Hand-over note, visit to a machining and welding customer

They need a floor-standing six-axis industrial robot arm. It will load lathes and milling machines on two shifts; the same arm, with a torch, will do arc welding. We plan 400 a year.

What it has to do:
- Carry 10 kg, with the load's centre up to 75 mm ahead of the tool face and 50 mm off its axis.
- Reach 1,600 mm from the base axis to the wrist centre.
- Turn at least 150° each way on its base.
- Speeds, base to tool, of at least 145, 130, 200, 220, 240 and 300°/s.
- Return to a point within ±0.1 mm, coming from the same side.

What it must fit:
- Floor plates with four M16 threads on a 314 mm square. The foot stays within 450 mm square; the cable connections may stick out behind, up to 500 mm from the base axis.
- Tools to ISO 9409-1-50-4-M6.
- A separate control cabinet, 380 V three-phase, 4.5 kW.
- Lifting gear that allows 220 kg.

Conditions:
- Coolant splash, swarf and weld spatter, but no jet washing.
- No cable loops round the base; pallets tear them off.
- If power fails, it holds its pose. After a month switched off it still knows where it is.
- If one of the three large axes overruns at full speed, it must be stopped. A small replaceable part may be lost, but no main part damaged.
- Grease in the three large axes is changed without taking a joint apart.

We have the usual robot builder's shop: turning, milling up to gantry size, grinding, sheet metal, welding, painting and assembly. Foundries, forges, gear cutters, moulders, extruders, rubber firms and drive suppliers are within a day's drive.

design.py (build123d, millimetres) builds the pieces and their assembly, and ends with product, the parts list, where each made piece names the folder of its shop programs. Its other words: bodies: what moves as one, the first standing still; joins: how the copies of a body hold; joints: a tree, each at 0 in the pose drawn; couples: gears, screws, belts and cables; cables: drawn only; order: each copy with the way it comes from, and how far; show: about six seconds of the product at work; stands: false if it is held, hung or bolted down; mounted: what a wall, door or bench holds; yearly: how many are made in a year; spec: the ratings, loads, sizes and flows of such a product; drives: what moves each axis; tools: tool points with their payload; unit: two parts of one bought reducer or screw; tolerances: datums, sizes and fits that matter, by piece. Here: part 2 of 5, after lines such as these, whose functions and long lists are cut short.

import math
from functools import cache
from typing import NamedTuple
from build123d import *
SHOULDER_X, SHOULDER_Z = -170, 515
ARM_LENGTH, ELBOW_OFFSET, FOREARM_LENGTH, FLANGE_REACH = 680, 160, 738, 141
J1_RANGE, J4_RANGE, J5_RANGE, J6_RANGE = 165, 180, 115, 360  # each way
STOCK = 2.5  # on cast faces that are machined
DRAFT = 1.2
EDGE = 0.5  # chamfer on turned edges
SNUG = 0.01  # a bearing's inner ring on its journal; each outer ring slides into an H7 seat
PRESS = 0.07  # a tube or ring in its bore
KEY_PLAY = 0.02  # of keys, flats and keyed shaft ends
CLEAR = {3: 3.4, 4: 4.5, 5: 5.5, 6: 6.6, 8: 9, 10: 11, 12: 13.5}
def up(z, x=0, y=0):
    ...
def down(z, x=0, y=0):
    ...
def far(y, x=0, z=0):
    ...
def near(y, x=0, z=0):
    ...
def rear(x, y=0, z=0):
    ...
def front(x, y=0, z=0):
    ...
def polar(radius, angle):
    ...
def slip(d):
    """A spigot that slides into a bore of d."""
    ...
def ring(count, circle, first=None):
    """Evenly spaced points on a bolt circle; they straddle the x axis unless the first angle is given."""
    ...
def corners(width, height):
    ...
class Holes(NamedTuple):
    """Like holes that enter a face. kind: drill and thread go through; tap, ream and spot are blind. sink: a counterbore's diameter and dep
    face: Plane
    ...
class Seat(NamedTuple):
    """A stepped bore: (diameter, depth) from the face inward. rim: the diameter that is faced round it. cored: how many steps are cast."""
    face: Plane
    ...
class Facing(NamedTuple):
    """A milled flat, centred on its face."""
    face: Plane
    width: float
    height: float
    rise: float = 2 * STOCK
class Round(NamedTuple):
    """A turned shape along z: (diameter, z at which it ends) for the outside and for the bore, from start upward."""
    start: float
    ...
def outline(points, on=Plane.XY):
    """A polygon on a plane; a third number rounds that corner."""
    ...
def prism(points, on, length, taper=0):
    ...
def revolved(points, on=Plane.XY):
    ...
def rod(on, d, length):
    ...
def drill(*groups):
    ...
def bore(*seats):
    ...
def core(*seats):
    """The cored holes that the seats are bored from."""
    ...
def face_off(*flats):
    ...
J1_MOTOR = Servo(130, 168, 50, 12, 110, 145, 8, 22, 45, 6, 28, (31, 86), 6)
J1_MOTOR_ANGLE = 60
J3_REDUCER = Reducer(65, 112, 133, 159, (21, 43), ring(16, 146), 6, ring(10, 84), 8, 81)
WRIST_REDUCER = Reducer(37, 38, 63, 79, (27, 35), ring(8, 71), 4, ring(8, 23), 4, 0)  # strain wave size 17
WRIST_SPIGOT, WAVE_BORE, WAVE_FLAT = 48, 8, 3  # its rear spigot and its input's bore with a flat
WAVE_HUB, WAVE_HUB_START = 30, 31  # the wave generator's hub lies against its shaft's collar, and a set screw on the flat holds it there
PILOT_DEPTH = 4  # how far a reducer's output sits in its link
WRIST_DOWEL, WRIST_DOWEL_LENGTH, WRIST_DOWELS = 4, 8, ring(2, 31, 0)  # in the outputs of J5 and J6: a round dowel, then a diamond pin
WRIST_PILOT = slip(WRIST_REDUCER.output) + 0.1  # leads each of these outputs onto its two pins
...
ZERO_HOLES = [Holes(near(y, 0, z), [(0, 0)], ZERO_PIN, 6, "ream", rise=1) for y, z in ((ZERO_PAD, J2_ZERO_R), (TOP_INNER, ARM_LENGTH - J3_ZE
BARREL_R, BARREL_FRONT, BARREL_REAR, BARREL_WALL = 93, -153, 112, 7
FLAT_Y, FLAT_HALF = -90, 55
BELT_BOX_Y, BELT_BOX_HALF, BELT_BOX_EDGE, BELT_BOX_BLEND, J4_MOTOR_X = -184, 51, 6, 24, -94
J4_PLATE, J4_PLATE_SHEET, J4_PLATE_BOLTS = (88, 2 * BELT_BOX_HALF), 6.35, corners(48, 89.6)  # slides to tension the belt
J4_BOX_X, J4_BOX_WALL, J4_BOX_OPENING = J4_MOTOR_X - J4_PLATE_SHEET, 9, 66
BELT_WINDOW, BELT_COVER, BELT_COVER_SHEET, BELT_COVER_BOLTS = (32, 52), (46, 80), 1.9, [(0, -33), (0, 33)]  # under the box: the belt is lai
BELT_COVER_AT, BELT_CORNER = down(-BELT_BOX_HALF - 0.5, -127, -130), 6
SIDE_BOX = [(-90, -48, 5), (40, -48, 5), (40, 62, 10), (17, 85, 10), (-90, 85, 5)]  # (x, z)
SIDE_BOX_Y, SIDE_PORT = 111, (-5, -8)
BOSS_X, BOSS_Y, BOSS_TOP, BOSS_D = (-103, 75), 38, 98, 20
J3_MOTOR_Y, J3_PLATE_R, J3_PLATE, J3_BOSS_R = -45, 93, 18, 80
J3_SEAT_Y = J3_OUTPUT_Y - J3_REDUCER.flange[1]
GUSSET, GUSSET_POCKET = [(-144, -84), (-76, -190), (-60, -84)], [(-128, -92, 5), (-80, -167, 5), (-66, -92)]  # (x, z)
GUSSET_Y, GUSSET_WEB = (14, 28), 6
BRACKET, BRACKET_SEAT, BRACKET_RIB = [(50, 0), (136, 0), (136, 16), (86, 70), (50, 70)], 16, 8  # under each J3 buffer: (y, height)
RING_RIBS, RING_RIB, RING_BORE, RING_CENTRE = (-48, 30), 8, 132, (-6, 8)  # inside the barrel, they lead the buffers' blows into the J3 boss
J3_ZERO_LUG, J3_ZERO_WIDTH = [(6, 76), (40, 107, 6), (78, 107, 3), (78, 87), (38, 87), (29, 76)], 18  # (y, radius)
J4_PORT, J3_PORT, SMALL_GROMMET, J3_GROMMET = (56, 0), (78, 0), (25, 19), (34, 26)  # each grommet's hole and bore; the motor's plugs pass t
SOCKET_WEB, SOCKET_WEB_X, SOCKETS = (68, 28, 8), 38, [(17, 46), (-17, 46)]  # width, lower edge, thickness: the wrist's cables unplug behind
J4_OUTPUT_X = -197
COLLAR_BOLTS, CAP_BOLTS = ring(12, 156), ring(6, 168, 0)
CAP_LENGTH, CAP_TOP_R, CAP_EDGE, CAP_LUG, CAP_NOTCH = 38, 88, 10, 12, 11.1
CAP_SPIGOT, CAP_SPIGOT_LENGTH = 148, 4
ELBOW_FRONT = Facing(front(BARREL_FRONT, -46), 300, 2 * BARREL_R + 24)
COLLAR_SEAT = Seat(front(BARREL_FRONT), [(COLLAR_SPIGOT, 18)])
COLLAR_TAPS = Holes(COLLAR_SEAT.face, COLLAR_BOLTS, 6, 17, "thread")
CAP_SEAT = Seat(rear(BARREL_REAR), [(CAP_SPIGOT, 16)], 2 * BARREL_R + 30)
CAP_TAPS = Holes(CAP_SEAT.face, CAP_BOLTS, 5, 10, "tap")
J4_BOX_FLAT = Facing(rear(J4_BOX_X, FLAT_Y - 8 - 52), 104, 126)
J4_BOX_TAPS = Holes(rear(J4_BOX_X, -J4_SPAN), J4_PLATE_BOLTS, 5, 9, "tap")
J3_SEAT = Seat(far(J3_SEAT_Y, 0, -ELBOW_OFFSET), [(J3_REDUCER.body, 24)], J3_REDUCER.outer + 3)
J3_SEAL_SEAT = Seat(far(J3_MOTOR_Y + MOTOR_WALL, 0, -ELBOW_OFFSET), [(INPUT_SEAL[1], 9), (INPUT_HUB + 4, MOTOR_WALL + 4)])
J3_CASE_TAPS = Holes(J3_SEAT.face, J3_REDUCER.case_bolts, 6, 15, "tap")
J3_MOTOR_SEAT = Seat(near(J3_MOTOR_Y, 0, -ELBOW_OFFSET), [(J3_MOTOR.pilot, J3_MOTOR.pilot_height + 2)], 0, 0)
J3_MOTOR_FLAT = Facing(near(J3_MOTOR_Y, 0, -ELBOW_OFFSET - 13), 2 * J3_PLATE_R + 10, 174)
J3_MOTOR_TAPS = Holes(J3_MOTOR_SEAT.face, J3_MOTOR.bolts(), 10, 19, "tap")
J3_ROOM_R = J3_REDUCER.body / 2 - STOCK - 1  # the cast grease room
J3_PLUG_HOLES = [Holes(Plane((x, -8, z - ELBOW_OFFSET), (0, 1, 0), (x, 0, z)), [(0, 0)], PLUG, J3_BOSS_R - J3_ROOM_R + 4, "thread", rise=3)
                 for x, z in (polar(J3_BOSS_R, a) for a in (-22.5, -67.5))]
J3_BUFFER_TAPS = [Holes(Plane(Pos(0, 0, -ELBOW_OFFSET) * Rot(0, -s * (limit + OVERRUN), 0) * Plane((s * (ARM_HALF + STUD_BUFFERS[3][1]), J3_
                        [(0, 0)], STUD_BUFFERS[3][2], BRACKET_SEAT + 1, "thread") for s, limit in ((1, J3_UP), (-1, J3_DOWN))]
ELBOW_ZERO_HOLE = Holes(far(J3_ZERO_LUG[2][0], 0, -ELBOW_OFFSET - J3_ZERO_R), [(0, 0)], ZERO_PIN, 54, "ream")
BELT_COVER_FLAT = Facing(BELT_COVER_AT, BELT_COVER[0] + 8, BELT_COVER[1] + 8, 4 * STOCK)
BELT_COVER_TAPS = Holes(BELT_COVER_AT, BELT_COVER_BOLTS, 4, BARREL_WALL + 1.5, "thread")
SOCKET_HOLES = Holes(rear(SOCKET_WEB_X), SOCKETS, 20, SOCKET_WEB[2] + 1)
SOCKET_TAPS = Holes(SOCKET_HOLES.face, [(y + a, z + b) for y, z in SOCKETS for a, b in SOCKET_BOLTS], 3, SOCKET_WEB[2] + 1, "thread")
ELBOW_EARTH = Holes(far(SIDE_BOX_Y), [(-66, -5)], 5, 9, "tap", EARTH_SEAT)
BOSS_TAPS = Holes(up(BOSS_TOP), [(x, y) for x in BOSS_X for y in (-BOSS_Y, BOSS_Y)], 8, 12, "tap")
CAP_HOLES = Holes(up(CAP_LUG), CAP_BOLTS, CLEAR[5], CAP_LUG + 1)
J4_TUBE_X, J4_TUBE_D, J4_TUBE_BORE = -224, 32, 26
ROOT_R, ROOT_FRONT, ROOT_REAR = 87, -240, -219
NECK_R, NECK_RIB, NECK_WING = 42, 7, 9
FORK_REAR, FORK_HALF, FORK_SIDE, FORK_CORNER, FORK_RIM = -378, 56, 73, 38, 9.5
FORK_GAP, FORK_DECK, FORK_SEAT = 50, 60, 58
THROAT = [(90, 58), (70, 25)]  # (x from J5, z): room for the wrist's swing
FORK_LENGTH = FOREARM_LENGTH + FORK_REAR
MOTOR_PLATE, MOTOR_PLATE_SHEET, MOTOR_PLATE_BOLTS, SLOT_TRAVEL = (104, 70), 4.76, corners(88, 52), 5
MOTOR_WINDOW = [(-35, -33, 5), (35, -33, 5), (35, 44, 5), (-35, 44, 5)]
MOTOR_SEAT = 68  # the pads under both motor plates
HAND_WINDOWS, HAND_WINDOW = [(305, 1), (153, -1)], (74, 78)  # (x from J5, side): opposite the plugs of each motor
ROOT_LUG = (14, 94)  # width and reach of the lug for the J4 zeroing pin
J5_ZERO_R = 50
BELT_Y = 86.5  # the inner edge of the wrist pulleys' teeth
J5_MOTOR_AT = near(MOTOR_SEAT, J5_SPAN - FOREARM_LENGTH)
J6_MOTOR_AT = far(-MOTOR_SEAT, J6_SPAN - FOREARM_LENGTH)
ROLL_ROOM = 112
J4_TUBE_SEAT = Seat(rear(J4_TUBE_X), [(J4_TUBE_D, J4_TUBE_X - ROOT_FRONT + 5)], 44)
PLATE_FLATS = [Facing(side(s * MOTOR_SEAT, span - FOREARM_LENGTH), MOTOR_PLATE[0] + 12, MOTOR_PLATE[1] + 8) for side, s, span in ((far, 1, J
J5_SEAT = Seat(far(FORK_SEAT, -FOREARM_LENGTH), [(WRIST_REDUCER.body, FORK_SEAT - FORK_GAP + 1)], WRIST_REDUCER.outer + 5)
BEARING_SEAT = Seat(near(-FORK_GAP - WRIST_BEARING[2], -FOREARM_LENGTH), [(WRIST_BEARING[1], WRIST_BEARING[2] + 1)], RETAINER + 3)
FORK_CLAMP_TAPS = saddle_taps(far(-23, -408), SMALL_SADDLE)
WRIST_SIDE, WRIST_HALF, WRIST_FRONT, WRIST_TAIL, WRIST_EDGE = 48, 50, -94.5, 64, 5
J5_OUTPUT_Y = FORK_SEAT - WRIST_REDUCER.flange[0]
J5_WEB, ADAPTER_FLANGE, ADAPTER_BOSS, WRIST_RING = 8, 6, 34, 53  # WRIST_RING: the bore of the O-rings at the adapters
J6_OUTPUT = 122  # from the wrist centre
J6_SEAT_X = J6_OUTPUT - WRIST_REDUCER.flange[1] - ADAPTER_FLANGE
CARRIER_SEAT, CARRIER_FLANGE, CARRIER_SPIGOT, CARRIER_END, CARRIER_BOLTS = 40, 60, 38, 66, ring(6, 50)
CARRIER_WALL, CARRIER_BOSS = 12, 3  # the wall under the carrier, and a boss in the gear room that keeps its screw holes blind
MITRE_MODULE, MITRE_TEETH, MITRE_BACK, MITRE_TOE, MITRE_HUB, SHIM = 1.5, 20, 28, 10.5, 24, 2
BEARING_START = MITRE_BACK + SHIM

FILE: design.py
GEAR_SHIM = (SMALL_BEARING[0] + 0.1, 18, SHIM)  # DIN 988, stacked to set the gears' backlash
NOSE_D = 80  # to take the reducer's bolt circle
NOSE_END, GUARD_D, GUARD_LENGTH = 126, 72, 13
GUARD_LIP, GUARD_LIP_END = 60, 129  # behind the flange's rim: the guard is captive when it is warm and loose
FLANGE_D, FLANGE_BACK, FLANGE_PILOT, FLANGE_CIRCLE = 63, 127, 31.5, 50  # ISO 9409-1-50-4-M6
KEY_LENGTH, SHAFT_COLLAR, SHOULDER_BORE = 10, 15, SHAFT_SEAL[1]
PULLEY_END = BELT_Y + WRIST_PULLEY.length()

WRIST_J5_SEAT = Seat(far(WRIST_SIDE), [(WRIST_REDUCER.body + 3, WRIST_SIDE - J5_OUTPUT_Y - 2), (WRIST_PILOT, WRIST_SIDE - J5_OUTPUT_Y)], 0, 1)
J5_OUTPUT_HOLES = Holes(near(J5_OUTPUT_Y - J5_WEB), WRIST_REDUCER.output_bolts, CLEAR[4], J5_WEB + 1)
J5_DOWEL_HOLES = Holes(far(J5_OUTPUT_Y), WRIST_DOWELS, WRIST_DOWEL, WRIST_DOWEL_LENGTH / 2, "ream")
WRIST_ZERO_HOLE = Holes(far(WRIST_SIDE, J5_ZERO_R), [(0, 0)], SMALL_ZERO_PIN, 8, "ream")
WRIST_CARRIER_SEAT = Seat(near(-WRIST_SIDE), [(CARRIER_FLANGE + 1, WRIST_SIDE - CARRIER_SEAT), (CARRIER_SPIGOT + 2 * GLAND_WIDTH, WRIST_SIDE - CARRIER_SEAT + GLAND_DEPTH), (CARRIER_SPIGOT, WRIST_SIDE - CARRIER_SEAT + CARRIER_WALL + CARRIER_BOSS + 2)])
J5_SCREW_FLAT = Holes(near(J5_OUTPUT_Y - J5_WEB - 2), [(0, 0)], 32, 2, "spot")
CARRIER_TAPS = Holes(near(-CARRIER_SEAT), CARRIER_BOLTS, 4, 9, "tap")
WRIST_NOSE_FLAT = Facing(front(WRIST_FRONT), 2 * WRIST_SIDE + 20, 2 * WRIST_HALF + 20)
WRIST_J6_SEAT = Seat(WRIST_NOSE_FLAT.face, [(WRIST_REDUCER.outer, -WRIST_FRONT - J6_SEAT_X), (WRIST_RING + 2 * GLAND_WIDTH, GLAND_DEPTH - WRIST_FRONT - J6_SEAT_X), (44, 33)])
J6_CASE_TAPS = Holes(front(-J6_SEAT_X), WRIST_REDUCER.case_bolts, 4, 11, "tap")
WRIST_PLUG_HOLES = Holes(down(-WRIST_HALF), [(-30, 0), (15, 0)], PLUG, 10, "thread", rise=1)  # grease in and out
WRIST_PIN_HOLE = Holes(near(-WRIST_SIDE, -84), [(0, 0)], 4, 4, "ream")

SMALL_SEAT = SMALL_BEARING[1]
J5_ADAPTER_Y = J5_OUTPUT_Y + WRIST_REDUCER.flange[1]
J5_BEARINGS = (J5_ADAPTER_Y + 3.2, BELT_Y - SHIM - SMALL_BEARING[2])  # where each starts; a lip seal lies between them, and collar and pulley hold them to the adapter's shoulder
J5_ADAPTER = Round(0, [(WRIST_REDUCER.outer, ADAPTER_FLANGE), (ADAPTER_BOSS, BELT_Y - SHIM - J5_ADAPTER_Y)],
                   [(WRIST_SPIGOT, 2.5), (SMALL_SEAT, J5_BEARINGS[0] + SMALL_BEARING[2] - J5_ADAPTER_Y), (SHOULDER_BORE, J5_BEARINGS[1] - J5_ADAPTER_Y), (SMALL_SEAT, BELT_Y - SHIM - J5_ADAPTER_Y)])
ADAPTER_HOLES = Holes(up(ADAPTER_FLANGE), WRIST_REDUCER.case_bolts, CLEAR[4], ADAPTER_FLANGE + 1)
J6_BEARING = 72  # where the J6 shaft's front bearing starts
J6_ADAPTER = Round(BEARING_START, [(ADAPTER_BOSS, J6_SEAT_X), (slip(WRIST_REDUCER.outer), J6_SEAT_X + ADAPTER_FLANGE)],
                   [(SMALL_SEAT, BEARING_START + SMALL_BEARING[2]), (SHOULDER_BORE, J6_BEARING),
                    (SMALL_SEAT, J6_SEAT_X + ADAPTER_FLANGE - 2.5), (WRIST_SPIGOT, J6_SEAT_X + ADAPTER_FLANGE)])
J6_ADAPTER_HOLES = ADAPTER_HOLES._replace(face=up(J6_SEAT_X + ADAPTER_FLANGE))
CARRIER = Round(BEARING_START, [(slip(CARRIER_SPIGOT), CARRIER_SEAT), (CARRIER_FLANGE, FORK_GAP - 1), (WRIST_BEARING[0] + 2.4, FORK_GAP), (WRIST_BEARING[0] + SNUG, CARRIER_END)],
                [(SMALL_SEAT, BEARING_START + SMALL_BEARING[2]), (SHOULDER_BORE, CARRIER_END - SMALL_BEARING[2]), (SMALL_SEAT, CARRIER_END)])
CARRIER_HOLES = Holes(up(FORK_GAP - 1), CARRIER_BOLTS, CLEAR[4], FORK_GAP - CARRIER_SEAT, sink=(7.4, 4.5))
SHAFT_END, JOURNAL = WRIST_PULLEY.bore - KEY_PLAY, SMALL_BEARING[0] + SNUG
J5_SHAFT = Round(J5_OUTPUT_Y + 21, [(WAVE_BORE - KEY_PLAY, J5_OUTPUT_Y + WRIST_REDUCER.length), (SHAFT_COLLAR, J5_BEARINGS[0]), (JOURNAL, BELT_Y), (SHAFT_END, PULLEY_END)], edge=0.4)
CROSS_SHAFT = Round(MITRE_TOE + 1, [(SHAFT_END, MITRE_BACK + 0.5), (JOURNAL, CARRIER_END), (SHAFT_COLLAR, BELT_Y), (SHAFT_END, PULLEY_END)], edge=0.4)
J6_SHAFT = Round(MITRE_TOE + 1, [(SHAFT_END, MITRE_BACK + 0.5), (JOURNAL, J6_BEARING + SMALL_BEARING[2]),
                                 (SHAFT_COLLAR, J6_OUTPUT - WRIST_REDUCER.length), (WAVE_BORE - KEY_PLAY, J6_OUTPUT - 21)], edge=0.4)
MITRE_KEY, PULLEY_KEY = (MITRE_TOE + MITRE_BACK) / 2 + 1, (BELT_Y + PULLEY_END) / 2
KEY_FLOOR = WRIST_PULLEY.bore / 2 + KEY_RISE[4] - 4
J5_FLAT, J6_FLAT = (J5_SHAFT.start, J5_SHAFT.outside[0][1] - 1), (J6_SHAFT.outside[-2][1] + 1, J6_SHAFT.outside[-1][1])
WAVE_SET = Holes(rear(WAVE_HUB / 2, 0, WAVE_HUB_START + 2), [(0, 0)], 3, WAVE_HUB / 2 - WAVE_FLAT + 1, "thread")
NOSE = Round(J6_OUTPUT - WRIST_REDUCER.flange[0], [(NOSE_D, NOSE_END)], [(WRIST_REDUCER.body, J6_OUTPUT - 2.5), (FLANGE_SEAL[1], NOSE_END)])
NOSE_HOLES = Holes(up(NOSE_END), WRIST_REDUCER.case_bolts, CLEAR[4], NOSE_END - NOSE.start + 1, sink=(13, 4.5))
TOOL_FLANGE = Round(J6_OUTPUT - 2, [(FLANGE_SEAL[0], FLANGE_BACK), (GUARD_LIP - 0.2, GUARD_LIP_END), (FLANGE_D, FLANGE_REACH)], [(WRIST_PILOT, J6_OUTPUT), (10, FLANGE_REACH - 10), (FLANGE_PILOT, FLANGE_REACH)])
J6_OUTPUT_HOLES = Holes(up(FLANGE_REACH - 10), WRIST_REDUCER.output_bolts, CLEAR[4], FLANGE_REACH - 9 - J6_OUTPUT)
TOOL_TAPS = Holes(up(FLANGE_REACH), ring(4, FLANGE_CIRCLE), 6, 9, "tap")
TOOL_PIN = Holes(up(FLANGE_REACH), [(0, FLANGE_CIRCLE / 2)], 6, 7, "ream")
J6_DOWEL_HOLES = Holes(down(J6_OUTPUT), WRIST_DOWELS, WRIST_DOWEL, WRIST_DOWEL_LENGTH / 2, "ream")
FLANGE_MARK, NOSE_MARK = FLANGE_D / 2 - 1.8, GUARD_D / 2 - 3  # where the witness grooves begin, in line with the tool's pin
GUARD = Round(FLANGE_BACK - 0.5, [(GUARD_D, FLANGE_BACK - 0.5 + GUARD_LENGTH)], [(GUARD_LIP, GUARD_LIP_END), (FLANGE_D - PRESS, FLANGE_BACK - 0.5 + GUARD_LENGTH)])


# ================================================================ castings
def base_room():
    """The hollow under the deck, with the deck's boss and ribs left standing."""
    wall = DRUM_R - IRON_WALL
    with BuildPart() as p:
        add(revolved([(0, -2 * STOCK), (wall + DRUM_TAPER, -2 * STOCK), (wall, DECK_TOP - DECK, 5), (DECK_BOSS_R - 4, DECK_TOP - DECK, 4), (DECK_BOSS_R - 10, DECK_UNDER, 4), (0, DECK_UNDER)]))
        rib = prism([(RIB_START, DECK_UNDER), *[(r, RIB_LOW, RIB_BLEND) for r in RIB_KNEES], (DRUM_R, RIB_FOOT), (DRUM_R, DECK_TOP), (RIB_START, DECK_TOP)], near(IRON_WALL / 2), IRON_WALL)
        add([Rot(0, 0, side * angle) * rib for angle in RIB_ANGLES for side in (1, -1)], mode=Mode.SUBTRACT)
        add(prism([(*c, 6) for c in corners(SADDLE_WIDTH, SADDLE[1] + SADDLE_WIDTH)], up(SADDLE_Z, SADDLE_X), DECK_TOP - SADDLE_Z, -2), mode=Mode.SUBTRACT)
        add(rod(DRUM_OUTLET.face.offset(-OUTLET_BOSS[1]), *OUTLET_BOSS), mode=Mode.SUBTRACT)
    return p.part


@cache
def base_skin():
    top_r, boss = DRUM_R - DRUM_TAPER, J1_FACE + PILOT_DEPTH + STOCK
    with BuildPart() as p:
        add(prism([(*c, PLATE_CORNER) for c in corners(PLATE, PLATE)], up(FOOT_RISE), PLATE_TOP - FOOT_RISE, 2))
        fillet(p.edges().group_by(Axis.Z)[-1], 3)
        add(revolved([(0, FOOT_RISE), (DRUM_R + DRUM_TAPER, FOOT_RISE), (top_r, DRUM_TOP - DRUM_LIP), (top_r - 2.4, DRUM_TOP), (0, DRUM_TOP)]))
        with BuildPart(mode=Mode.ADD):
            foot_r = DRUM_R + 1
            add(revolved([(foot_r - 4, PLATE_TOP - 1), (foot_r + 9, PLATE_TOP - 1), (foot_r + 9, PLATE_TOP - 0.1), (foot_r, PLATE_TOP, PLATE_BLEND), (foot_r, PLATE_TOP + 9), (foot_r - 4, PLATE_TOP + 9)]))
            add(prism(corners(PLATE - 8, PLATE - 8), up(PLATE_TOP - 2), 14, 20), mode=Mode.INTERSECT)
        pad = [(DRUM_R - 40, -BOX_HALF - 2), (BOX_FRONT + 2 * STOCK, -BOX_HALF - 2, 5), (BOX_FRONT + 2 * STOCK, BOX_HALF + 2, 5), (DRUM_R - 40, BOX_HALF + 2)]
        add(prism(pad, up(FOOT_RISE), BOX_TOP - FOOT_RISE, DRAFT))
        add([prism([(*c, 18) for c in corners(FOOT, FOOT)], down(FOOT_RISE, x, y), FOOT_RISE + STOCK, 5) for x, y in corners(FOOT_PITCH, FOOT_PITCH)])
        well = [(0, DRUM_TOP + 1), (top_r - WELL_WALL, DRUM_TOP + 1), (top_r - WELL_WALL - 2, DECK_TOP, 5), (DECK_BOSS_R + 2, DECK_TOP, 3), (DECK_BOSS_R, boss), (0, boss)]
        add(revolved(well), mode=Mode.SUBTRACT)
        # bosses under the stop block, tied to the wall and to each other, and a post for the zeroing pin
        low = DECK_TOP - 2
        for x, y in STOP_BOLTS:
            add(prism([(*c, STOP_BOSS / 2 - 0.5) for c in corners(STOP_BOSS, STOP_BOSS)], down(STOP_FACE + STOCK, STOP_R + x, y), STOP_FACE + STOCK - low, -2))
            add(prism(corners(DRUM_R - STOP_R - 4, 12), up(low, (DRUM_R + STOP_R) / 2 - 8, y), STOP_FACE - 3 - low, 2))
        add(prism(corners(12, 2 * STOP_BOLTS[1][1]), up(low, STOP_R + STOP_BOLTS[0][0]), STOP_FACE - 3 - low, 2))
        add(Solid.make_cone(J1_ZERO_BOSS / 2 + 2, J1_ZERO_BOSS / 2, J1_ZERO_TOP - low, up(low, *J1_ZERO)))
    return p.part


@cache
def base_casting():
    with BuildPart() as p:
        add(base_skin())
        add(base_room(), mode=Mode.SUBTRACT)
    return p.part


def make_base():
    with BuildPart() as p:
        add(base_casting())
        face_off(*BASE_FEET, BASE_REAR)
        bore(BASE_SEAT, BASE_PORT)
        drill(ANCHOR_HOLES, DECK_DRAINS, BASE_DOWELS, J1_OUTPUT_HOLES, J1_DOWEL_HOLE, STOP_SPOTS, J1_STOP_TAPS, BASE_ZERO_HOLE, DECK_OUTLET, DRUM_OUTLET, SADDLE_TAPS, BOX_TAPS)
    return p.part


def both_ways(points, half, edge=0, taper=DRAFT):
    """An (x, z) outline drawn out to each side of y = 0, with draft and rounded outer edges."""
    with BuildPart() as p:
        add(prism(points, near(0), half, taper))
        if edge:
            fillet(p.edges().group_by(Axis.Y)[0], edge)
        mirror(about=Plane.XZ)
    return p.part


@cache
def rear_box_skin():
    x0, x1 = BOX_FRONT - STOCK - 1.5, BOX_REAR + STOCK + 1.5
    with BuildPart() as p:
        add(both_ways([(x0, BOX_LOW - 1), (x1, BOX_LOW - 1), (x1, BOX_TOP + 1), (x0, BOX_TOP + 1)], BOX_HALF))
        fillet(p.edges().filter_by(Axis.X).filter_by(lambda e: abs(e.center().Y) > 1), BOX_CORNER)
        add(both_ways([(TOWER_FRONT - 1, BOX_TOP - 8), (TOWER_REAR + 1, BOX_TOP - 8), (TOWER_REAR + 1, TOWER_TOP + 1, 5), (TOWER_FRONT - TOWER_LIP, TOWER_TOP + 1, 4),
                       (TOWER_FRONT - TOWER_LIP, TOWER_TOP - TOWER_LIP, 4), (TOWER_FRONT - 1, TOWER_TOP - 2 * TOWER_LIP, 4)], TOWER_HALF, 1))
    return p.part


@cache
def rear_box_casting():
    y, low, top = BOX_HALF - ALU_WALL, BOX_LOW + ALU_WALL, BOX_TOP - ALU_WALL
    with BuildPart() as p:
        add(rear_box_skin())
        add(prism([(-y, low, 5), (y, low, 5), (y, top, 5), (-y, top, 5)], rear(BOX_FRONT + ALU_WALL + 2), BOX_REAR - BOX_FRONT), mode=Mode.SUBTRACT)
        add([rod(front(BOX_REAR + STOCK, a, BOX_MID + b), BOX_FLANGE, 24) for a, b in PANEL_BOLTS])
        add([rod(Plane(place), EARTH_PAD, EARTH_PAD_HEIGHT + 1) for place in BOX_EARTH.places(-EARTH_PAD_HEIGHT - 1)])
        tower = [(TOWER_X + a, b, 4) for a, b in corners(TRAY_WINDOW[0], 2 * (TOWER_HALF - ALU_WALL))]
        add(prism(tower, up(top - 1), TOWER_TOP - ALU_WALL - top), mode=Mode.SUBTRACT)
        add(prism([(a, TOWER_HALF - 16 + b) for a, b in ((TOWER_FRONT + 3, 0), (TOWER_REAR - 3, 0), (TOWER_REAR - 3, 13), (TOWER_FRONT + 3, 13))], up(TRAY_WINDOW_Z + TRAY_WINDOW[1] / 2), 14))
        for x, z in corners(TRAY_WINDOW[0] - RUNNER[0] + 1, TRAY_WINDOW[1] + RUNNER[1]):
            add(prism(corners(RUNNER[0] + 1, RUNNER[1]), far(ALU_WALL - TOWER_HALF - 1, TOWER_X + x, TRAY_WINDOW_Z + z), 2 * (TOWER_HALF - ALU_WALL + 1)))
        add(prism([(*c, 2) for c in corners(*TRAY_WINDOW)], far(TOWER_HALF - 18, TOWER_X, TRAY_WINDOW_Z), 20), mode=Mode.SUBTRACT)
        core(BOX_PORT)
    return p.part


def make_rear_box():
    with BuildPart() as p:
        add(rear_box_casting())
        face_off(BOX_JOINT, BOX_MOUTH, TRAY_SEAT)
        bore(BOX_PORT)
        drill(BOX_HOLES, BOX_EARTH, PANEL_TAPS, TRAY_TAPS, TRAY_STOP_TAP)
    return p.part


def across(points):
    """An (x, z) outline drawn right across the turret."""
    return prism(points, near(DRUM_R + 20), 2 * DRUM_R + 40)

def beside_cheek(inset):
    """What the flat cheek cuts away."""
    edge = -DRUM_R - 20
    return prism([(CHEEK_Y + inset, 700), (CHEEK_Y + inset, DISC_TOP + 10 - inset / 2, 14 + inset), (edge, DISC_TOP - 28 - 1.6 * inset), (edge, 700)], rear(-DRUM_R), 2 * DRUM_R)


def turret_skirt(inset):
    """The drum, which rises to a cheek on each side; with an inset, the room in it."""
    def tail(knee, top):
        return [(DRUM_R + 2, TURRET_LOW), (DRUM_R + 2, CHEEK_TAIL - 1.5 * inset), (knee - inset / 2, top - inset, 24 - inset)]

    def cheek(knee, top):
        x, z = -110, 322
        crest = x + (top - z) / math.tan(math.radians(CHEEK_SLOPE)) + inset / 2
        return [*tail(knee, top), (crest, top - inset, 30), (x, z - inset, 30), (-DRUM_R - 2, 262 - inset), (-DRUM_R - 2, TURRET_LOW)]

    low, blend = TURRET_LOW + (TURRET_FLOOR if inset else 0), CHEEK_TOP + CHEEK_BLEND + 10
    with BuildPart() as p:
        add(across(cheek(CHEEK_KNEE, CHEEK_TOP)))
        if not inset:
            add(prism(cheek(FAR_CHEEK_KNEE, FAR_CHEEK_TOP), near(DRUM_R + 20), DRUM_R + 20))
        horn = [*tail(CHEEK_KNEE, CHEEK_TOP), (BACK_X - inset, CHEEK_TOP - inset, CHEEK_BLEND + inset), (BACK_X - inset, blend), (BACK_X - 8, blend), (BACK_X - 8, TURRET_LOW)]
        add(prism(horn, near(CHEEK_INNER - inset), DRUM_R))
        add(rod(up(low), 2 * (DRUM_R - inset), blend), mode=Mode.INTERSECT)
    return p.part


def hood_plan(z, inset):
    with BuildSketch() as s:
        with BuildLine():
            spots = [Vector(*v) * (1 - 1.2 * inset / Vector(*v).length) for v in HOOD_PLANS[z]]
            Spline(*spots)
            Polyline(spots[-1], spots[-1] + Vector(20, 0), spots[0] + Vector(20, 0), spots[0])
        make_face()
    return up(z) * s.sketch


def turret_hood(inset):
    """The hood that carries the shoulder: a round top on a sloping front wall."""
    r, back = SHELL_R - inset, BACK_X - inset
    tx, tz = polar(r, 180 + FRONT_SLOPE)
    tangent = (SHOULDER_X + tx, SHOULDER_Z + tz)
    knee = (tangent[0] + math.tan(math.radians(FRONT_SLOPE)) * (tangent[1] - FRONT_KNEE), FRONT_KNEE, 400)
    foot = (FRONT_FOOT[0] + inset, FRONT_FOOT[1])
    with BuildPart() as p:
        add(prism([tangent, knee, foot, (back, foot[1]), (back, tangent[1])], near(HOOD_FAR - inset), 2 * DRUM_R))
        fillet(p.edges().group_by(Axis.Y)[-1].filter_by(lambda e: e.center().X < -180 and e.center().Z < tangent[1] - 1), HOOD_ROUND - inset)
        if not inset:
            add(prism([tangent, (back, tangent[1]), *HOOD_CROWN, (SHOULDER_X, SHOULDER_Z)], near(HOOD_FAR), 2 * DRUM_R))
            add(rod(near(0, SHOULDER_X, SHOULDER_Z), 2 * r, DRUM_R))
            add(prism([(back, 400), (0, 400), (0, 600), (back, 600)], near(1), DRUM_R + 20), mode=Mode.SUBTRACT)
            add(prism(EAR, near(EAR_Y[0] + EAR_WIDTH), EAR_WIDTH))
        loft([hood_plan(z, inset) for z in HOOD_PLANS], mode=Mode.INTERSECT)
    return p.part


def motor_pocket(grow, depth):
    """The drop-shaped opening round the J2 motor."""
    with BuildSketch() as s:
        with Locations((SHOULDER_X, SHOULDER_Z)):
            Circle(POCKET_R)
        with Locations((SHOULDER_X, SHOULDER_Z)):
            Rectangle(POCKET_R + 1, 2 * POCKET_R + 2, align=(Align.MIN, Align.CENTER), mode=Mode.SUBTRACT)
        add(outline([*POCKET, (SHOULDER_X, SHOULDER_Z + POCKET_R)]))
        if grow:
            offset(amount=grow)
    with BuildPart() as p:
        extrude(near(J2_MOTOR_Y - STOCK + depth) * s.sketch, 240, dir=(0, -1, 0))
    return p.part


def shell_radius(y):
    return SHELL_R + (SHELL_FAR_R - SHELL_R) * y / SHELL_FAR


def turret_ribs():
    """What is left standing in the turret's room: the hood's back wall down to the floor, two webs in front of it, and the window's bead."""
    wall_x, floor = BACK_X - IRON_WALL, TURRET_LOW + 1
    with BuildPart() as p:
        far_side, near_side = ([(edge, floor), (edge, DISC_TOP), (y, BACK_PORT[1], 20), (y, CHEEK_TOP)] for edge, y in ((DRUM_R, HOOD_FAR), (-DRUM_R, CHEEK_INNER - IRON_WALL)))
        add(prism(far_side + near_side[::-1], rear(wall_x), IRON_WALL))
        add(rod(rear(wall_x, *BACK_PORT), BACK_PORT_D, IRON_WALL), mode=Mode.SUBTRACT)
        add([prism([(-DRUM_R - 40, floor), (wall_x + 1, floor), (wall_x + 1, WEB_TOP), (-DRUM_R - 40, WEB_TOP)], near(y), IRON_WALL) for y in WEB_Y])
        with BuildPart(mode=Mode.ADD):
            with BuildSketch(front(-DRUM_R + 40, WINDOW_Y, WINDOW_Z)):
                Ellipse(WINDOW[0] / 2 + WINDOW_BEAD[0], WINDOW[1] / 2 + WINDOW_BEAD[0])
            extrude(amount=70)
            inner = DRUM_R - IRON_WALL - WINDOW_BEAD[1]
            add(revolved([(0, floor), (inner, floor), (inner, DISC_TOP + 12), (inner + 16, WEB_TOP), (0, WEB_TOP)]), mode=Mode.SUBTRACT)
    return p.part


def j1_stop_lug():
    """Each flank lies flat on a buffer at its end of the range."""
    lean, buffer = math.radians(180 - J1_RANGE - J1_OVERRUN), STOP_TONGUE / 2 + STUD_BUFFERS[1][1]
    inner, outer = STOP_R - STUD_BUFFERS[1][0] / 2 - 1, STOP_R + STUD_BUFFERS[1][0] / 2
    neck, tip = ((-r, r * math.tan(lean) - buffer / math.cos(lean)) for r in (inner, outer))
    half = [(16 - HUB_R, J1_LUG_ROOT / 2), (4 - inner, J1_LUG_ROOT / 2), neck, (*tip, J1_LUG_CORNER)]
    return prism(half + [(x, -y, *radius) for x, y, *radius in half[::-1]], up(J1_LUG_LOW), TURRET_LOW + 1 - J1_LUG_LOW)


@cache
def turret_casting():
    shell = far(0, SHOULDER_X, SHOULDER_Z)
    floor, seat_y = TURRET_LOW + TURRET_FLOOR, J2_SEAT_Y + STOCK
    with BuildPart() as room:
        add([turret_skirt(IRON_WALL), turret_hood(IRON_WALL)])
        add(beside_cheek(IRON_WALL), mode=Mode.SUBTRACT)
        with BuildPart(mode=Mode.ADD):
            add(rod(up(floor), 2 * (DRUM_R - IRON_WALL), FAR_CHEEK_TOP + 20 - floor))
            add(prism([(BACK_X, CHEEK_INNER + 1, 12), (DRUM_R, CHEEK_INNER + 1), (DRUM_R, DRUM_R), (BACK_X, DRUM_R)], up(floor), CHEEK_TOP), mode=Mode.INTERSECT)
        add(motor_pocket(IRON_WALL, IRON_WALL), mode=Mode.SUBTRACT)
        add(revolved([(0, 0), (SHELL_R + 0.3, 0), (SHELL_FAR_R + 0.3, SHELL_FAR), (0, SHELL_FAR)], shell), mode=Mode.SUBTRACT)
        add([rod(far(CHEEK_Y, x, PAD_Z + z), 22, 18) for x, z in PAD_BOLTS], mode=Mode.SUBTRACT)
        add(turret_ribs(), mode=Mode.SUBTRACT)
    with BuildPart() as p:
        add([turret_skirt(0), turret_hood(0)])
        add(beside_cheek(0), mode=Mode.SUBTRACT)
        add(revolved([(DRUM_R - TURRET_CHAMFER - 1, TURRET_LOW - 1), (DRUM_R + 1, TURRET_LOW - 1), (DRUM_R + 1, TURRET_LOW + TURRET_CHAMFER + 1)]), mode=Mode.SUBTRACT)
        add(revolved([(0, 0), (SHELL_R, 0), (SHELL_FAR_R, SHELL_FAR, 3), (0, SHELL_FAR)], shell))
        add(prism(EAR, near(EAR_Y[1] + EAR_WIDTH), EAR_WIDTH))
        add(prism(MARK_LUG, near(SHELL_FAR - 1, SHOULDER_X, SHOULDER_Z), MARK_LUG_WIDTH))
        with BuildPart(mode=Mode.ADD):
            ledge_top = [(*LEDGE, 6), (-100, LEDGE[1]), (-100, -40), (LEDGE[0], -40)]
            add(prism(ledge_top, up(LEDGE_TOP - LEDGE_EDGE), LEDGE_EDGE))
            inward = LEDGE_DEPTH * 1.2
            loft([outline(ledge_top, up(LEDGE_TOP - LEDGE_EDGE)),
                  outline([(LEDGE[0] + inward, LEDGE[1] + inward / 2, 6), (-100, LEDGE[1] + inward / 2), (-100, -40), (LEDGE[0] + inward, -40)], up(LEDGE_TOP - LEDGE_DEPTH))], ruled=True)
        add(prism([(*c, 10) for c in corners(*PAD)], near(CHEEK_Y + 1, 0, PAD_Z), CHEEK_Y + 1 - PAD_FACE + STOCK))
        add(rod(near(PORT_Y, *TURRET_PORT), GROMMET_HOLE + 12, 20))
        add(room.part, mode=Mode.SUBTRACT)
        add(motor_pocket(0, 0), mode=Mode.SUBTRACT)
        with BuildPart(mode=Mode.SUBTRACT):  # the inside of the shell; the J2 stop's pad and the grease ports' block stay
            seat_r, groove_y = J2_SEAT.rim / 2 + 1, J2_ROOM_Y + 4
            add(revolved([(0, seat_y), (seat_r, seat_y), (seat_r + 1, groove_y, 4), (shell_radius(groove_y) - IRON_WALL, groove_y, 4), (shell_radius(SHELL_FAR + 1) - IRON_WALL, SHELL_FAR + 1), (0, SHELL_FAR + 1)], shell))
            with BuildPart(mode=Mode.SUBTRACT):
                add(prism([(0, 0), *[polar(2 * SHELL_R, s * J2_PAD_ANGLE) for s in (1, -1)]], J2_STOP_AT.offset(STOCK), -J2_STOP_Y))
                add(rod(far(seat_y, SHOULDER_X, SHOULDER_Z), J2_SEAT.rim + 1, SHELL_FAR), mode=Mode.SUBTRACT)
        # hub of the first reducer, motor pad, stop lug, bosses
        add(revolved([(0, J1_SEAT_Z - STOCK), (HUB_R, J1_SEAT_Z - STOCK), (HUB_R, J1_SEAT_Z + 30, 4), (HUB_R - 12, TURRET_LOW + 1), (GEAR_ROOM_R + 12, floor - 1),
                      (GEAR_ROOM_R, J1_MOTOR_Z - 4, 6), (40, J1_MOTOR_Z - 4), (36, J1_MOTOR_Z + 2), (0, J1_MOTOR_Z + 2)]))
        add(prism([(*c, 14) for c in corners(J1_MOTOR.frame - 2, J1_MOTOR.frame - 2)], J1_MOTOR_AT.offset(STOCK), -(J1_MOTOR_Z + STOCK - GEAR_ROOF - 2)))
        add(rod(up(J1_SEAT_Z + 6, *polar(J1_CENTRES, J1_MOTOR_ANGLE)), 76, GEAR_ROOF - J1_SEAT_Z))
        add(j1_stop_lug())
        fillet(p.edges(Select.NEW).filter_by_position(Axis.Z, TURRET_LOW - 0.1, TURRET_LOW + 0.1), J1_LUG_BLEND)
        add(prism([(0, 0), (LUG_HAUNCH[0], 0), (0, LUG_HAUNCH[1])], near(LUG_HAUNCH_WIDTH / 2, IRON_WALL / 2 - DRUM_R, floor - 1), LUG_HAUNCH_WIDTH))
        add([rod(down(FLOOR_BOSS_TOP, *h.points[0]), d, FLOOR_BOSS_TOP - floor + 1) for h, d in ((TURRET_EARTH, EARTH_SEAT[0] - 2), (TURRET_ZERO_HOLE, J1_ZERO_BOSS))])
        add([rod(Plane(place), CLAMP_BOSS[0], CLAMP_BOSS[1] + 1) for h in (ARM_CLAMP_TAPS, TURRET_CLAMP_TAPS) for place in h.places(-CLAMP_BOSS[1] - 1)])
        add(revolved([(0, J1_SEAT_Z), (GEAR_ROOM_R + 14, J1_SEAT_Z), (GEAR_ROOM_R + 11, GEAR_ROOF, 6), (0, GEAR_ROOF)]), mode=Mode.SUBTRACT)
        core(J1_SEAT, GEAR_BEARING_SEAT, J2_SEAT)
        # cable ways and the front window
        x0, x1, y0, y1 = DRAIN
        add(prism([(x0, y0, DRAIN_CORNER), (x1, y0, DRAIN_CORNER), (x1, y1, DRAIN_CORNER), (x0, y1, DRAIN_CORNER)], up(DRAIN_Z), 50), mode=Mode.SUBTRACT)
        with BuildSketch(front(-DRUM_R + 40, WINDOW_Y, WINDOW_Z)):
            Ellipse(WINDOW[0] / 2, WINDOW[1] / 2)
        extrude(amount=70, mode=Mode.SUBTRACT)
        add(rod(near(PORT_Y + 1, *TURRET_PORT), GROMMET_HOLE, 24), mode=Mode.SUBTRACT)
    return p.part


def make_turret():
    with BuildPart() as p:
        add(turret_casting())
        face_off(J1_MOTOR_FLAT, J2_MOTOR_FLAT, PAD_FLAT)
        bore(J1_SEAT, GEAR_BEARING_SEAT, J1_MOTOR_SEAT, J2_SEAT, J2_MOTOR_SEAT)
        add(revolved([(J2_PAD_CUT[0], 0), (J2_PAD_CUT[1], 0), (J2_PAD_CUT[1], 2 * STOCK), (J2_PAD_CUT[0], 2 * STOCK)], J2_STOP_AT), mode=Mode.SUBTRACT)
        with BuildSketch(near(SHELL_FAR, SHOULDER_X, SHOULDER_Z + J2_ZERO_R + ZERO_PIN)):  # the J2 zeroing pin lies in this notch
            SlotCenterToCenter(2 * ZERO_PIN, ZERO_PIN, rotation=90)
        extrude(amount=MARK_LUG_WIDTH + 2, mode=Mode.SUBTRACT)
        drill(J1_CASE_TAPS, J1_MOTOR_TAPS, J1_PLUG_HOLES, J2_CASE_TAPS, J2_MOTOR_TAPS, *J2_PLUG_HOLES, J2_STOP_TAPS, PAD_TAPS, EAR_TAPS,
              TURRET_EARTH, TURRET_ZERO_HOLE, TURRET_DRAINS, ARM_CLAMP_TAPS, TURRET_CLAMP_TAPS)
    return p.part


def between_buffers(angle):
    """The corners of a wedge on the x axis, whose flanks lie on the ends of two J2 buffers."""
    flank = [tuple(buffer_end(1, angle).from_local_coords((u, 0)))[:2] for u in (-J2_BUFFER[0], J2_BUFFER[0])]
    return [*flank, (2 * J2_BUFFER_R, 0), *[(x, -y) for x, y in flank[::-1]]]


def arm_beam(side, half, edge):
    with BuildPart() as p:
        add(prism(side, rear(0), half, DRAFT))
        fillet(p.edges().group_by(Axis.X)[-1], edge)
        mirror(about=Plane.YZ)
    return p.part


@cache
def lower_arm_skin():
    with BuildPart() as p:
        add(arm_beam(ARM_INNER + ARM_OUTER, ARM_HALF, ARM_EDGE - 4))
        boss, top_boss = J2_OUTPUT_Y - PILOT_DEPTH - STOCK, J3_OUTPUT_Y - PILOT_DEPTH - STOCK
        add(revolved([(0, boss), (HUB_BOSS, boss), (HUB_BOSS, HUB_INNER, 3), (SHELL_FAR_R, HUB_INNER, 3), (SHELL_R, HUB_KNEE, 40), (HUB_CROWN, HUB_OUTER + STOCK), (0, HUB_OUTER + STOCK)], far(0)))
        fillet(p.edges(Select.NEW).filter_by(lambda e: e.center().Z > HUB_MOUTH and e.center().Y < HUB_OUTER), ARM_ROOT)
        add(revolved([(0, top_boss), (TOP_BOSS, top_boss), (TOP_BOSS, TOP_INNER - 1), (TOP_R, TOP_INNER - 1, 4), (TOP_R, TOP_OUTER + STOCK), (0, TOP_OUTER + STOCK)], far(0, 0, ARM_LENGTH)))
        with BuildPart(mode=Mode.ADD):  # the horns that lead the flanks into the hub
            add(prism(HORN_SIDE, rear(0), SHELL_R, DRAFT))
            add(prism(HORN_PLAN, near(HUB_OUTER + 60), 120), mode=Mode.INTERSECT)
            mirror(about=Plane.YZ)
        add([rod(seat.face.offset(STOCK), seat.rim + 2, 60) for seat in (HUB_COVER_SEAT, TOP_COVER_SEAT)], mode=Mode.SUBTRACT)
        with BuildPart(mode=Mode.ADD):
            add(prism([(ZERO_PAD, ZERO_PAD_R - 30), (ARM_INNER[0][0] + 4, ZERO_PAD_R - 30), (ARM_INNER[0][0] + 4, ZERO_PAD_TOP + 2), (ZERO_PAD, ZERO_PAD_TOP, 3)], rear(0), ARM_HALF - 3, DRAFT))
            mirror(about=Plane.YZ)
            add(rod(far(HUB_INNER), 2 * ZERO_PAD_R, 40), mode=Mode.SUBTRACT)
        with BuildPart(mode=Mode.ADD):  # the lug that meets the J2 buffers
            inner = J2_STOP_RING[0]
            add(revolved([(inner, J2_LUG_Y), (J2_LUG_R, J2_LUG_Y, 3), (J2_LUG_R, HUB_INNER + 1), (HUB_BOSS - 2, HUB_INNER + 1), (HUB_BOSS - 2, J2_OUTPUT_Y + 4), (inner, J2_OUTPUT_Y - 2)], far(0)))
            add(Rot(0, -J2_LUG_ANGLE, 0) * prism(between_buffers(J2_LUG_GAP), far(0), HUB_KNEE), mode=Mode.INTERSECT)
    return p.part


@cache
def lower_arm_room():
    w = ARM_WALL
    with BuildPart() as p:
        add(arm_beam(ARM_ROOM, ARM_HALF - w, 5))
        add([rod(seat.face.offset(-16), seat.rim + 2 * w, 80) for seat in (HUB_COVER_SEAT, TOP_COVER_SEAT)], mode=Mode.SUBTRACT)
        floor, top_floor = J2_OUTPUT_Y + HUB_WEB, J3_OUTPUT_Y + HUB_WEB
        add(revolved([(0, floor), (HUB_MOUTH + 2, floor, 3), (HUB_MOUTH + 2, HUB_INNER + HUB_FLANGE, 5), (SHELL_R - w + 1, HUB_INNER + HUB_FLANGE, 5),
                      (HUB_CROWN - 1, HUB_OUTER - 16, 5), (0, HUB_OUTER - 16)], far(0)))
        add(revolved([(0, top_floor), (TOP_R - w, top_floor, 5), (TOP_R - w, TOP_OUTER - 16, 5), (0, TOP_OUTER - 16)], far(0, 0, ARM_LENGTH)))
        add([rod(side(s * (ARM_HALF - J3_STOP_WALL), J3_STOP_Y, ARM_LENGTH - J3_STOP_LEVER), STUD_BUFFERS[3][0] + 16, J3_STOP_WALL) for side, s in ((rear, 1), (front, -1))], mode=Mode.SUBTRACT)
    return p.part


@cache
def lower_arm_casting():
    with BuildPart() as p:
        add(lower_arm_skin())
        add(lower_arm_room(), mode=Mode.SUBTRACT)
        core(HUB_COVER_SEAT, TOP_COVER_SEAT)
    return p.part


def make_lower_arm():
    with BuildPart() as p:
        add(lower_arm_casting())
        bore(J2_HUB_SEAT, J3_HUB_SEAT, HUB_COVER_SEAT, TOP_COVER_SEAT)
        drill(J2_OUTPUT_HOLES, J3_OUTPUT_HOLES, *ARM_PLUG_HOLES, *ARM_DOWEL_HOLES, HUB_COVER_TAPS, TOP_COVER_TAPS, ARM_EARTH, *ZERO_HOLES)
    return p.part


def barrel(inset, x0, x1):
    """The elbow's barrel, with a flat side behind the belt box."""
    r, y, z = BARREL_R - inset, FLAT_Y + inset, FLAT_HALF - inset / 2
    touch, start = math.degrees(math.atan2(z, y) - math.acos(r / math.hypot(y, z))), J4_BOX_X - 6
    with BuildPart() as p:
        add(rod(rear(x0), 2 * r, x1 - x0))
        add(prism([(y - 10, -z), (y + 8, -z), (y + 8, z), (y - 10, z)], rear(start + 1), x1 - start), mode=Mode.SUBTRACT)
        add(prism([polar(r - 0.4, touch), (y, z, 5), (y, -z, 5), polar(r - 0.4, -touch)], rear(start + inset), x1 - start - inset))
    return p.part

@cache
def elbow_casting():
    w, j3 = BARREL_WALL, far(0, 0, -ELBOW_OFFSET)
    plate_y = J3_MOTOR_Y - STOCK
    with BuildPart() as belt_box:
        crease, crown = -math.sqrt(BARREL_R ** 2 - BELT_BOX_HALF ** 2), polar(BARREL_R - 0.4, 130)
        half = [(BELT_BOX_Y, BELT_BOX_HALF, BELT_BOX_EDGE), (crease, BELT_BOX_HALF, BELT_BOX_BLEND), crown]
        add(prism(half + [(y, -z, *r) for y, z, *r in half[::-1]], rear(BARREL_FRONT - STOCK), J4_BOX_X - 1 - BARREL_FRONT + STOCK))
        half = [half[0], (FLAT_Y - 10, BELT_BOX_HALF)]
        add(prism(half + [(y, -z, *r) for y, z, *r in half[::-1]], rear(BARREL_FRONT - STOCK), J4_BOX_X - BARREL_FRONT + 2 * STOCK))
        add(prism([(*c, BELT_CORNER) for c in corners(*BELT_COVER)], BELT_COVER_AT.offset(-2), 2 + STOCK))
    with BuildPart() as side_box:
        add(prism(SIDE_BOX, near(SIDE_BOX_Y), SIDE_BOX_Y - 20))
        fillet(side_box.edges().group_by(Axis.Y)[-1], 4)
    with BuildPart() as room:
        add(barrel(w, BARREL_FRONT + 16, BARREL_REAR - 14))
        add(prism([(BELT_BOX_Y + w, w - BELT_BOX_HALF, 5), (-60, w - BELT_BOX_HALF), (-60, BELT_BOX_HALF - w), (BELT_BOX_Y + w, BELT_BOX_HALF - w, 5)], rear(BARREL_FRONT + w), J4_BOX_X - J4_BOX_WALL - BARREL_FRONT - w))
        add(prism([(-90 + w, -48 + w, 4), (40 - w, -48 + w, 4), (40 - w, 59, 4), (14, 85 - w, 4), (-90 + w, 85 - w, 4)], near(SIDE_BOX_Y - w + 1), SIDE_BOX_Y - 30), mode=Mode.ADD)
        add([rod(far(-60, 0, -ELBOW_OFFSET), 2 * (J3_BOSS_R + w + 5), 130), rod(rear(BARREL_FRONT), 2 * BARREL_R - w, 16)], mode=Mode.SUBTRACT)
        add([rod(down(BOSS_TOP, x, y), BOSS_D, 24) for x, y in BOSS_TAPS.points], mode=Mode.SUBTRACT)
        add(prism([(a, b + SOCKET_WEB[1] + BARREL_R / 2, 6) for a, b in corners(SOCKET_WEB[0], BARREL_R)], rear(SOCKET_WEB_X - SOCKET_WEB[2]), SOCKET_WEB[2]), mode=Mode.SUBTRACT)
        add(rod(Plane(ELBOW_EARTH.places(-14)[0]), 16, 14), mode=Mode.SUBTRACT)
        with BuildSketch(*[rear(x) for x in RING_RIBS]):
            Circle(SIDE_BOX_Y + 30)
            with Locations(RING_CENTRE):
                Circle(RING_BORE / 2, mode=Mode.SUBTRACT)
        extrude(amount=RING_RIB, mode=Mode.SUBTRACT)
        add([rod(front(J4_BOX_X, y - J4_SPAN, z), 12, J4_BOX_WALL + 5) for y, z in J4_PLATE_BOLTS], mode=Mode.SUBTRACT)
    with BuildPart() as p:
        add(barrel(0, BARREL_FRONT - STOCK, BARREL_REAR + STOCK))
        add([belt_box.part, side_box.part])
        for x in BOSS_X:
            with BuildSketch(up(BOSS_TOP, x)):
                with Locations((0, -BOSS_Y), (0, BOSS_Y)):
                    Circle(BOSS_D / 2)
            extrude(amount=-22)
            add(prism(corners(BOSS_D - 8, 2 * BOSS_Y), up(BOSS_TOP - 3, x), -14))
        # the J3 motor's plate, the reducer's boss, a gusset with its pocket, the buffers' brackets and the zeroing lug
        add(revolved([(0, plate_y), (J3_PLATE_R, plate_y), (J3_PLATE_R, J3_MOTOR_Y + J3_PLATE + 6, 3), (J3_BOSS_R, J3_MOTOR_Y + J3_PLATE + 16, 10), (J3_BOSS_R, J3_SEAT_Y + STOCK), (0, J3_SEAT_Y + STOCK)], j3))
        add(prism([(a, b - ELBOW_OFFSET + 46) for a, b in corners(2 * J3_PLATE_R, 92)], near(J3_MOTOR_Y + J3_PLATE), J3_PLATE + STOCK))
        with BuildPart(mode=Mode.ADD):
            add(prism(GUSSET, near(GUSSET_Y[1]), GUSSET_Y[1] - GUSSET_Y[0]))
            add(prism(GUSSET_POCKET, near(GUSSET_Y[1] - GUSSET_WEB), GUSSET_Y[1]), mode=Mode.SUBTRACT)
        width = STUD_BUFFERS[3][0] + 2
        for seat in (taps.face for taps in J3_BUFFER_TAPS):
            side = Plane(seat.from_local_coords((-J3_STOP_Y, -width / 2)), seat.x_dir, seat.y_dir)
            add([prism(BRACKET, side.offset(z), BRACKET_RIB) for z in (0, width - BRACKET_RIB)])
            add(prism([*BRACKET[:3], (BRACKET[0][0], BRACKET_SEAT)], side, width))
        add(rod(far(J3_SEAT_Y + STOCK, 0, -ELBOW_OFFSET), J3_REDUCER.outer + 8, 40), mode=Mode.SUBTRACT)
        add(prism([(y, -r, *rest) for y, r, *rest in J3_ZERO_LUG], rear(-J3_ZERO_WIDTH / 2, 0, -ELBOW_OFFSET), J3_ZERO_WIDTH))
        add(room.part, mode=Mode.SUBTRACT)
        add(revolved([(0, J3_MOTOR_Y + MOTOR_WALL), (J3_ROOM_R, J3_MOTOR_Y + MOTOR_WALL, 5), (J3_ROOM_R, J3_SEAT_Y), (0, J3_SEAT_Y)], j3), mode=Mode.SUBTRACT)
        core(COLLAR_SEAT, CAP_SEAT, J3_SEAT, J3_SEAL_SEAT)
        add(rod(J4_BOX_TAPS.face.offset(-J4_BOX_WALL - 1), J4_BOX_OPENING, J4_BOX_WALL + 2 * STOCK), mode=Mode.SUBTRACT)
        add(rod(near(SIDE_BOX_Y + 1, *SIDE_PORT), GROMMET_HOLE, 12), mode=Mode.SUBTRACT)
        add(rod(far(FLAT_Y - 1, *J4_PORT), SMALL_GROMMET[0], 12), mode=Mode.SUBTRACT)
        add(rod(up(-BARREL_R - 1, *J3_PORT), J3_GROMMET[0], 12), mode=Mode.SUBTRACT)
        add(prism([(*c, BELT_CORNER) for c in corners(*BELT_WINDOW)], BELT_COVER_AT.offset(-w - 2), w + 2 * STOCK + 2), mode=Mode.SUBTRACT)
    return p.part


def make_elbow_housing():
    with BuildPart() as p:
        add(elbow_casting())
        face_off(ELBOW_FRONT, J4_BOX_FLAT, J3_MOTOR_FLAT, BELT_COVER_FLAT)
        bore(COLLAR_SEAT, CAP_SEAT, J3_SEAT, J3_SEAL_SEAT, J3_MOTOR_SEAT)
        drill(COLLAR_TAPS, CAP_TAPS, J4_BOX_TAPS, J3_CASE_TAPS, J3_MOTOR_TAPS, *J3_PLUG_HOLES, *J3_BUFFER_TAPS, BOSS_TAPS, ELBOW_EARTH,
              ELBOW_ZERO_HOLE, BELT_COVER_TAPS, SOCKET_HOLES, SOCKET_TAPS)
    return p.part


@cache
def rear_cap_casting():
    inner, roof = CAP_SPIGOT / 2 - 6, CAP_LENGTH - ALU_WALL
    with BuildPart() as p:
        low = -CAP_SPIGOT_LENGTH - STOCK
        room = [(0, roof), (CAP_TOP_R - ALU_WALL + 1, roof, 5), (BARREL_R - ALU_WALL - 2, 5, 5), (inner, 3, 3), (inner, low)]
        revolve(outline([*room, (BARREL_R, low), (CAP_TOP_R, CAP_LENGTH, CAP_EDGE), (0, CAP_LENGTH)], Plane.XZ), Axis.Z)
        with BuildSketch(up(2)):
            with PolarLocations(CAP_BOLTS[0][0], len(CAP_BOLTS)):
                Circle(CAP_NOTCH / 2 + 5)
            Circle(CAP_TOP_R - 1, mode=Mode.INTERSECT)
        extrude(amount=roof - 1)
    return p.part


def make_rear_cap():
    with BuildPart() as p:
        add(rear_cap_casting())
        r = CAP_SPIGOT / 2 - 0.1
        add(revolved([(0, -CAP_SPIGOT_LENGTH), (r - EDGE, -CAP_SPIGOT_LENGTH), (r, EDGE - CAP_SPIGOT_LENGTH), (r, 0), (BARREL_R, 0), (BARREL_R, CAP_LENGTH + 1), (0, CAP_LENGTH + 1)]), mode=Mode.INTERSECT)
        with BuildSketch(up(CAP_LUG)):
            with PolarLocations(CAP_BOLTS[0][0] + CAP_NOTCH / 2, len(CAP_BOLTS)):
                SlotCenterToCenter(CAP_NOTCH, CAP_NOTCH)
        extrude(amount=CAP_LENGTH, mode=Mode.SUBTRACT)
        drill(CAP_HOLES)
    return p.part


def fork_outline(inset, on):
    """The fork and its covers seen from the side, about the J5 axis."""
    r, end = FORK_HALF - inset, FORK_LENGTH - inset
    with BuildSketch() as s:
        Circle(r)
        add(outline([(0, -r), (end, -r, FORK_CORNER - inset), (end, r, FORK_CORNER - inset), (0, r)]))
    return on * s.sketch


@cache
def forearm_skin():
    crown = FORK_SIDE * math.tan(math.radians(DRAFT))
    with BuildPart() as p:
        extrude(fork_outline(-crown, near(0, -FOREARM_LENGTH)), FORK_SIDE + STOCK, taper=DRAFT)
        mirror(about=Plane.XZ)
        boss, neck_end = ROLL_SEAL[0] / 2 + STOCK, FORK_REAR - 20
        add(revolved([(0, J4_OUTPUT_X + 3 + STOCK), (boss, J4_OUTPUT_X + 3 + STOCK), (boss, ROOT_REAR + STOCK), (ROOT_R, ROOT_REAR + STOCK), (ROOT_R, ROOT_FRONT, 3),
                      (NECK_R, ROOT_FRONT - 2, 6), (NECK_R, neck_end), (0, neck_end)], rear(0)))
        fin = [(ROOT_FRONT + 2, ROOT_R - 1), (neck_end, FORK_HALF), (neck_end, -FORK_HALF), (ROOT_FRONT + 2, 1 - ROOT_R)]
        add(both_ways(fin, NECK_RIB, 3, 3))
        wings = [outline([(0, -NECK_WING - 2), (y, -NECK_WING, 4), (y, NECK_WING, 4), (0, NECK_WING + 2), (-y, NECK_WING, 4), (-y, -NECK_WING, 4)], rear(x))
                 for x, y in ((ROOT_FRONT + 2, ROOT_R - 2), (FORK_REAR - 4, FORK_SIDE - 2))]
        loft(wings, ruled=True)
        for side, s in ((far, 1), (near, -1)):
            extrude(fork_outline(FORK_RIM - 0.5, side(s * (FORK_SIDE + STOCK), -FOREARM_LENGTH)), FORK_DECK - FORK_SIDE - STOCK, taper=3, mode=Mode.SUBTRACT)
        add(revolved([(0, 0), (FORK_HALF - 6, 0), (FORK_HALF - 8, 6), (0, 6)], near(2 - FORK_DECK, -FOREARM_LENGTH)))
        add([prism([(*c, 6) for c in corners(MOTOR_PLATE[0] + 4, MOTOR_PLATE[1] + 2)], f.face.offset(FORK_DECK - MOTOR_SEAT - 1), MOTOR_SEAT + STOCK - FORK_DECK + 1, 3) for f in PLATE_FLATS])
        add(prism([(*c, 3) for c in corners(ROOT_REAR + STOCK - ROOT_FRONT - 1, ROOT_LUG[0] + 2)], far(ROOT_R - 8, (ROOT_FRONT + ROOT_REAR + STOCK) / 2), ROOT_LUG[1] - ROOT_R + 8, 2))
    return p.part


def throat(grow):
    (x0, z0), (x1, z1) = THROAT
    return [(x0 + grow, z0 + 2), (x1 + grow, z1, 20), (x1 + grow, -z1, 20), (x0 + grow, -z0 - 2)]


@cache
def forearm_casting():
    w = ALU_WALL
    with BuildPart() as room:
        extrude(fork_outline(w + 1, near(FORK_GAP + 1, -FOREARM_LENGTH)), 2 * FORK_GAP + 2)
        add(prism(throat(w + 1) + [(-70, -70), (-70, 70)], near(FORK_SIDE, -FOREARM_LENGTH), 2 * FORK_SIDE), mode=Mode.SUBTRACT)
        add(revolved([(0, ROOT_FRONT - 4), (NECK_R - w, ROOT_FRONT - 4, 6), (NECK_R - w, FORK_REAR - 20), (0, FORK_REAR - 20)], rear(0)))
        add(prism([(*c, 5) for c in corners(SADDLE_WIDTH, SMALL_SADDLE[1] + SADDLE_WIDTH)], FORK_CLAMP_TAPS.face, -FORK_GAP), mode=Mode.SUBTRACT)
        boss_x = FORK_CLAMP_TAPS.face.origin.X  # a rib feeds the clamp's boss from the neck's wing as it freezes
        add(prism(corners(FORK_REAR - boss_x, 2 * NECK_WING), near(-NECK_R, (FORK_REAR + boss_x) / 2), FORK_DECK - NECK_R), mode=Mode.SUBTRACT)
    with BuildPart() as p:
        add(forearm_skin())
        add(room.part, mode=Mode.SUBTRACT)
        add(prism(throat(0) + [(-70, -70), (-70, 70)], near(FORK_GAP, -FOREARM_LENGTH), 2 * FORK_GAP), mode=Mode.SUBTRACT)
        add([prism(MOTOR_WINDOW, at.offset(-4), MOTOR_SEAT - FORK_GAP + 6) for at in (J5_MOTOR_AT, J6_MOTOR_AT)], mode=Mode.SUBTRACT)
        for x, s in HAND_WINDOWS:
            add(prism([(*c, 16) for c in corners(*HAND_WINDOW)], far(s * FORK_GAP, x - FOREARM_LENGTH), s * (FORK_DECK - FORK_GAP + 1)), mode=Mode.SUBTRACT)
        add(revolved([(0, J4_OUTPUT_X + 9), (ROLL_ROOM / 2, J4_OUTPUT_X + 9), (ROLL_ROOM / 2 - 1, J4_TUBE_X - 6, 5), (24, J4_TUBE_X - 6, 3), (20, J4_TUBE_X + STOCK), (0, J4_TUBE_X + STOCK)], rear(0)), mode=Mode.SUBTRACT)
        core(J4_TUBE_SEAT, J5_SEAT, BEARING_SEAT)
    return p.part
